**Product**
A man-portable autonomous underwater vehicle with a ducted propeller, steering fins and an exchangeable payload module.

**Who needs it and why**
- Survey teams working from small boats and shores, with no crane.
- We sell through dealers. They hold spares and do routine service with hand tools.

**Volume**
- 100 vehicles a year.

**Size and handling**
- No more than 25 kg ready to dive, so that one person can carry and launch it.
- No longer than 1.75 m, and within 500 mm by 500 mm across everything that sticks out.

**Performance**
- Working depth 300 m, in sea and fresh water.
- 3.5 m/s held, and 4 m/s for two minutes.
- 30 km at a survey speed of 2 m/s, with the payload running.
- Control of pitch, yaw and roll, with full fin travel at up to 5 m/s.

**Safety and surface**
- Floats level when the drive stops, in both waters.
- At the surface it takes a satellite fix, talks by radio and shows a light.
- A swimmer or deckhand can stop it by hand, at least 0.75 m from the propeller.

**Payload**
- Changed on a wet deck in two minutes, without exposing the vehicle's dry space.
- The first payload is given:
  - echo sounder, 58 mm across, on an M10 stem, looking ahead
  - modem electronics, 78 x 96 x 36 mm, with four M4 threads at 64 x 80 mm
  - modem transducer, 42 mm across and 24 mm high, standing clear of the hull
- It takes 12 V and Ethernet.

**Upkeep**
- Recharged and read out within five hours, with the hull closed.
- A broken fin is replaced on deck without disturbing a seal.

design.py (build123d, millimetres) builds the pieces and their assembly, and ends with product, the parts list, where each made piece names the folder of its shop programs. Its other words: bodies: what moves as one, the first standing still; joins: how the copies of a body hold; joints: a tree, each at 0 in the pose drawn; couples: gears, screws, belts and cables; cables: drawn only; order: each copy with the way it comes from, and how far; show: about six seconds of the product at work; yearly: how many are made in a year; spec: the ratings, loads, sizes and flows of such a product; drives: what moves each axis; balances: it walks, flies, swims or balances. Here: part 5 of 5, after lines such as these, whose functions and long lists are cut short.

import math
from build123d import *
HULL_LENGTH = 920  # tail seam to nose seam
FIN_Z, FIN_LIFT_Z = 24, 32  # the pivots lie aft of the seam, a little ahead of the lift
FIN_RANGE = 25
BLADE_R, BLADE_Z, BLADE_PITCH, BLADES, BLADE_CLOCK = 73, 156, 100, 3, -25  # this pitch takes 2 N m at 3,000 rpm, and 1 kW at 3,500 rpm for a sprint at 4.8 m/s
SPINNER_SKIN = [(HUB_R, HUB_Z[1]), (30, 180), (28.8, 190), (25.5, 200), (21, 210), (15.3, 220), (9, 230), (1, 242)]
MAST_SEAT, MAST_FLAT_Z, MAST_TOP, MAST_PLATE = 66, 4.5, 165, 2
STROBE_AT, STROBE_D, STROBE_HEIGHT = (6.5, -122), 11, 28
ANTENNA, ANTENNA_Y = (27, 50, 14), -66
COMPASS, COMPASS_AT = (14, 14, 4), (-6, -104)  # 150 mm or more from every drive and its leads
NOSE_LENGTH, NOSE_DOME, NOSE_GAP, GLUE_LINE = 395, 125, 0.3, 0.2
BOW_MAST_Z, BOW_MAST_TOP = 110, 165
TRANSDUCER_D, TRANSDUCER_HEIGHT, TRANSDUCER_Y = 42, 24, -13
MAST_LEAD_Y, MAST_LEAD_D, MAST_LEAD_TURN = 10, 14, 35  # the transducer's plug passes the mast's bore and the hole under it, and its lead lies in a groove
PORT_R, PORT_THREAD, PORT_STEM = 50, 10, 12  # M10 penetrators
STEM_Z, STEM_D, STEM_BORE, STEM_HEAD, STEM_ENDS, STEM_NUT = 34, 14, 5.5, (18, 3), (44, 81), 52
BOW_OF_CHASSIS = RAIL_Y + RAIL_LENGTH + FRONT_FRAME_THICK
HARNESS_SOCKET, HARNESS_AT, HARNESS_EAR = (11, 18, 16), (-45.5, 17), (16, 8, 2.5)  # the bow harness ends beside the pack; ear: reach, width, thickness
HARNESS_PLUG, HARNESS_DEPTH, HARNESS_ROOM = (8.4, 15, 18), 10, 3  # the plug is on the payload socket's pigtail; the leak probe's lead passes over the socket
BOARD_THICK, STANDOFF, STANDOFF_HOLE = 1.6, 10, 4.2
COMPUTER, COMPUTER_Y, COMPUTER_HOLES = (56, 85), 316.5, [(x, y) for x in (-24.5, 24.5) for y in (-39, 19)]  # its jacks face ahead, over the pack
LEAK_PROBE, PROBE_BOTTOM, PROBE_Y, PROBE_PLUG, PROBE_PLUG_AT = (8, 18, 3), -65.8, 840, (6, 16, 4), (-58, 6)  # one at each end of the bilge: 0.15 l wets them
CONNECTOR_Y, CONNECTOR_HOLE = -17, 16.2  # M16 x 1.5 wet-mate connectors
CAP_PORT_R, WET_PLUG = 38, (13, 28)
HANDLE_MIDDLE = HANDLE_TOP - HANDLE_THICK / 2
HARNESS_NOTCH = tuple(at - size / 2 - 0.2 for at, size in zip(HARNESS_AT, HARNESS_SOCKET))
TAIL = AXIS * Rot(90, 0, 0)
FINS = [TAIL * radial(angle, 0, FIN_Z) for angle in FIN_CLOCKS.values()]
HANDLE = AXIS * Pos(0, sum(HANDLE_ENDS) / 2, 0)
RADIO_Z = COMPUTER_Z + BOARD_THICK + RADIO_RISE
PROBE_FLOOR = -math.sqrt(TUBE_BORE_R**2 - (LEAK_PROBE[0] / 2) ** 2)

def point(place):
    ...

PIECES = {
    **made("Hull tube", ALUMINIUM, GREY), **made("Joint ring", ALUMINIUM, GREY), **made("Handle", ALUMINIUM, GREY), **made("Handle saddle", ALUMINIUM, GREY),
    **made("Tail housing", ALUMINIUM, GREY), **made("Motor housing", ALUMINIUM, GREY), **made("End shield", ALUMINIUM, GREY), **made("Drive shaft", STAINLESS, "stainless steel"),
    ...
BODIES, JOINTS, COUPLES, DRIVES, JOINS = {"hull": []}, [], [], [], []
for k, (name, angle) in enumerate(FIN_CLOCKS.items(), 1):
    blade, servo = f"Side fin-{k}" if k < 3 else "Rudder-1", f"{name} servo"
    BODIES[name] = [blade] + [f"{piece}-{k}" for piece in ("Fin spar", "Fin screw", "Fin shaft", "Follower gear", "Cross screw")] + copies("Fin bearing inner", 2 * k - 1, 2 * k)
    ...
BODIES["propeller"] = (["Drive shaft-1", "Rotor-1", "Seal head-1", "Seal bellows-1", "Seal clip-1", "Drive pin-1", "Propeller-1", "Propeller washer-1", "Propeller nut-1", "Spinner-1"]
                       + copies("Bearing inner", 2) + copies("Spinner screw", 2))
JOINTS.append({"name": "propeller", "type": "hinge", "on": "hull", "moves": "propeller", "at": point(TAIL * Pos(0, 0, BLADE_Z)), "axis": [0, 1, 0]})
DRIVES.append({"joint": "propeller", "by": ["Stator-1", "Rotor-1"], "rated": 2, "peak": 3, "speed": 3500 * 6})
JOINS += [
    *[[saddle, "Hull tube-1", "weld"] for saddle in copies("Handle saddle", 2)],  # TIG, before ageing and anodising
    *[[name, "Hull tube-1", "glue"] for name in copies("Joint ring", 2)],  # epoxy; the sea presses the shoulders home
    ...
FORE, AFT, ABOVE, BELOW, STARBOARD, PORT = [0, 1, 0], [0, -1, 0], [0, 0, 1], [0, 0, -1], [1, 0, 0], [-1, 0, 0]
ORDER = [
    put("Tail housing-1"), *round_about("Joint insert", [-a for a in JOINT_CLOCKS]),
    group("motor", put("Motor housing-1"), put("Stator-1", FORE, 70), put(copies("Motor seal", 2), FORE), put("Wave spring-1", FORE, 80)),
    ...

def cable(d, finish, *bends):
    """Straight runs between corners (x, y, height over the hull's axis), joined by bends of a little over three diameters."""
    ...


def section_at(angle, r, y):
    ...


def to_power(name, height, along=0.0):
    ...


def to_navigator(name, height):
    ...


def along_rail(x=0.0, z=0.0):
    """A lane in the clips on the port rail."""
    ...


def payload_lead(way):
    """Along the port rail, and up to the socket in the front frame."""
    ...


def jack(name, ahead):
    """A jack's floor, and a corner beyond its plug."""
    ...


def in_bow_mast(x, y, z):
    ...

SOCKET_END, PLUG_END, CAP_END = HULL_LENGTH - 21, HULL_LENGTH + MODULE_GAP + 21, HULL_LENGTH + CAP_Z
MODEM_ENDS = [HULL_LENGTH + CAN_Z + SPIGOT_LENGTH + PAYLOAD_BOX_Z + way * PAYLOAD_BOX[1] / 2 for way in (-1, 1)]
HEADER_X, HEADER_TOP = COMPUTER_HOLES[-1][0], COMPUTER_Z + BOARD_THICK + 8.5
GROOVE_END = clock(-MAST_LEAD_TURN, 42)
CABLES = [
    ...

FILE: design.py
    cable(1.5, "blue", (-LEAK_PROBE[0] / 2, PROBE_Y, PROBE_FLOOR + 1.5),  # taped up the wall, clear of the trim weights
          *[section_at(*corner) for corner in ((195, 70, PROBE_Y), (208, 70, PROBE_Y), (220, 70, PROBE_Y), (220, 65.8, 853), (220, 65.8, 871), (232, 65.5, 871), (244, 65.5, 871))],
          (PROBE_PLUG_AT[0], BOW_OF_CHASSIS + 2, -12), (PROBE_PLUG_AT[0], BOW_OF_CHASSIS + 2, PROBE_PLUG_AT[1] - PROBE_PLUG[1] / 2)),
    cable(1.5, "blue", (PROBE_PLUG_AT[0], BOW_OF_CHASSIS + 2, PROBE_PLUG_AT[1] + PROBE_PLUG[1] / 2), (PROBE_PLUG_AT[0], BOW_OF_CHASSIS + 5, 19),
          *[(HARNESS_NOTCH[0] + 1.5, y, HARNESS_NOTCH[1] + HARNESS_SOCKET[1] + HARNESS_ROOM / 2) for y in (BOW_OF_CHASSIS + 5, 826)], (along_rail(2.3)[0], 790, along_rail()[1]),
          (along_rail(2.3)[0], 360, along_rail()[1]), (-34, 340, -8), (-42, 310, -8), (-30, 272, 10), *to_navigator("bow leak", 10)),
    cable(4, "black", (0, ANTENNA_Y + 0.8, MAST_TOP), (0, -STEM_Z, STEM_ENDS[1] - 0.5), (0, -STEM_Z, 0), (0, 70, 0), (-6, 96, 21), (-12, 118, 44), (-12, 230, 54), (-12, COMPUTER_Y - 22, 54), (-12, COMPUTER_Y - 22, RADIO_Z + BOARD_THICK + 9)),
    cable(2, "black", (COMPASS_AT[0], COMPASS_AT[1] + COMPASS[1] / 2, MAST_TOP + 2), (COMPASS_AT[0], ANTENNA_Y - ANTENNA[1] / 2, MAST_TOP + 2)),
    cable(2, "black", (STROBE_AT[0], STROBE_AT[1] + STROBE_D / 2, MAST_TOP + 2), (STROBE_AT[0], ANTENNA_Y - ANTENNA[1] / 2, MAST_TOP + 2)),
    # logic
    cable(3.5, "grey", *to_power("logic", 14)[::-1], (-37, 214, 14), *to_navigator("logic", 14)),
    cable(3, "grey", *to_navigator("computer", 22)[::-1], (0, 292, 22), (HEADER_X, 292, 22), (HEADER_X, 292, HEADER_TOP)),
    cable(3, "grey", (HEADER_X, COMPUTER_Y, HEADER_TOP), (HEADER_X, COMPUTER_Y, RADIO_Z)),
    # payload
    cable(3, "red", *to_power("payload", 16)[::-1], (-33, 258, 16), (-33, 300, 22), (-36, 380, 28), *payload_lead(1)),
    cable(3, "blue", *jack("Ethernet", 42), (-12, 412, 22), *payload_lead(-1)),
    # the payload socket's pigtail lies once round the bow bulkhead's room, so that the bulkhead can be drawn out and unplugged
    cable(4, "black", *[(HARNESS_AT[0], y, HARNESS_AT[1]) for y in (BOW_OF_CHASSIS + HARNESS_PLUG[2] - HARNESS_DEPTH, 889)], (-22, 889, 46), (35, 888, 34), (46, 887, -20), (20, 886, -45),
          (-30, 886, -45), (-30, 886, CONNECTOR_Y), (0, 886, CONNECTOR_Y), (0, SOCKET_END, CONNECTOR_Y)),
    cable(4, "black", (0, PLUG_END, CONNECTOR_Y), (0, PLUG_END + 10, CONNECTOR_Y), (0, PLUG_END + 26, 2), (0, MODEM_ENDS[0], 2)),
    # these two have loops, so that the cap can be drawn out and unplugged
    cable(4, "black", *[(x, MODEM_ENDS[1] + y, z) for x, y, z in ((0, 0, 0), (0, 32, 0), (38, 32, 0), (22, 38, -36), (-30, 42, -30), (-32, 46, 0), (0, 46, 0))], (0, CAP_END - PORT_STEM, 0)),
    cable(3, "black", *[(x, MODEM_ENDS[1] + y, z) for x, y, z in ((0, 0, 10), (0, 16, 10), (-44, 16, 10), (-28, 16, 44), (36, 16, 36), (28, 44, 22), (0, 48, CAP_PORT_R))], (0, CAP_END - PORT_STEM, CAP_PORT_R)),
    # the transducer's lead has a turn round the sonar, so that the nose can be drawn off the can and unplugged at the cap
    cable(3, "black", (0, CAP_END + 7 + WET_PLUG[1], CAP_PORT_R), (0, CAP_END + 47, CAP_PORT_R), *[section_at(angle, 45, CAP_END + y) for angle, y in ((50, 47), (110, 46), (170, 44), (230, 40), (285, 34))],
          (-28, CAP_END + 26, 56), (-24, CAP_END + 4, 63.5), in_bow_mast(GROOVE_END[0], MAST_LEAD_Y + GROOVE_END[1], 64),
          in_bow_mast(GROOVE_END[0] / 2, MAST_LEAD_Y + GROOVE_END[1] / 2, 65.5), in_bow_mast(0, MAST_LEAD_Y - 1, 65.5), in_bow_mast(0, TRANSDUCER_Y, BOW_MAST_TOP)),
]

product = {
    "name": "Man-portable autonomous underwater vehicle",
    "yearly": 100,
    "pieces": PIECES,
    "bodies": BODIES,
    "joins": JOINS,
    "joints": JOINTS,
    "couples": COUPLES,
    "drives": DRIVES,
    "balances": True,
    "cables": CABLES,
    "order": ORDER,
    "show": [
        {"move": {"propeller": 720, "starboard fin": FIN_RANGE, "port fin": -FIN_RANGE}, "seconds": 1.2, "steady": True},
        {"move": {"propeller": 1440, "starboard fin": -FIN_RANGE, "port fin": FIN_RANGE}, "seconds": 1.2, "steady": True},
        {"move": {"propeller": 2160, "starboard fin": 0, "port fin": 0, "rudder": FIN_RANGE}, "seconds": 1.2, "steady": True},
        {"move": {"propeller": 2880, "starboard fin": 15, "port fin": 15, "rudder": -FIN_RANGE}, "seconds": 1.2, "steady": True},
        {"move": {"propeller": 3600, "starboard fin": 0, "port fin": 0, "rudder": 0}, "seconds": 1.2, "steady": True},
    ],
    "spec": {"grams": 22800, "size": [None, NOSE_LENGTH + HULL_LENGTH + SPINNER_SKIN[-1][1], None], "volts": 44, "watts": 1000, "ip": 68,
             "loads": [{"on": "Handle-1", "newtons": 230, "way": ABOVE, "at": point(HANDLE * Pos(0, 0, HANDLE_MIDDLE))},  # the whole weight
                       {"on": "Side fin-1", "newtons": 140, "way": ABOVE, "at": point(FINS[0] * Pos(0, FIN_Z - FIN_LIFT_Z, 140))},  # hard over at 5 m/s
                       {"on": "Propeller-1", "newtons": 200, "way": FORE, "at": point(TAIL * Pos(0, 0, BLADE_Z))},  # thrust
                       {"joint": "starboard fin", "newton_metres": 2.8}, {"joint": "propeller", "newton_metres": 3}]},
}
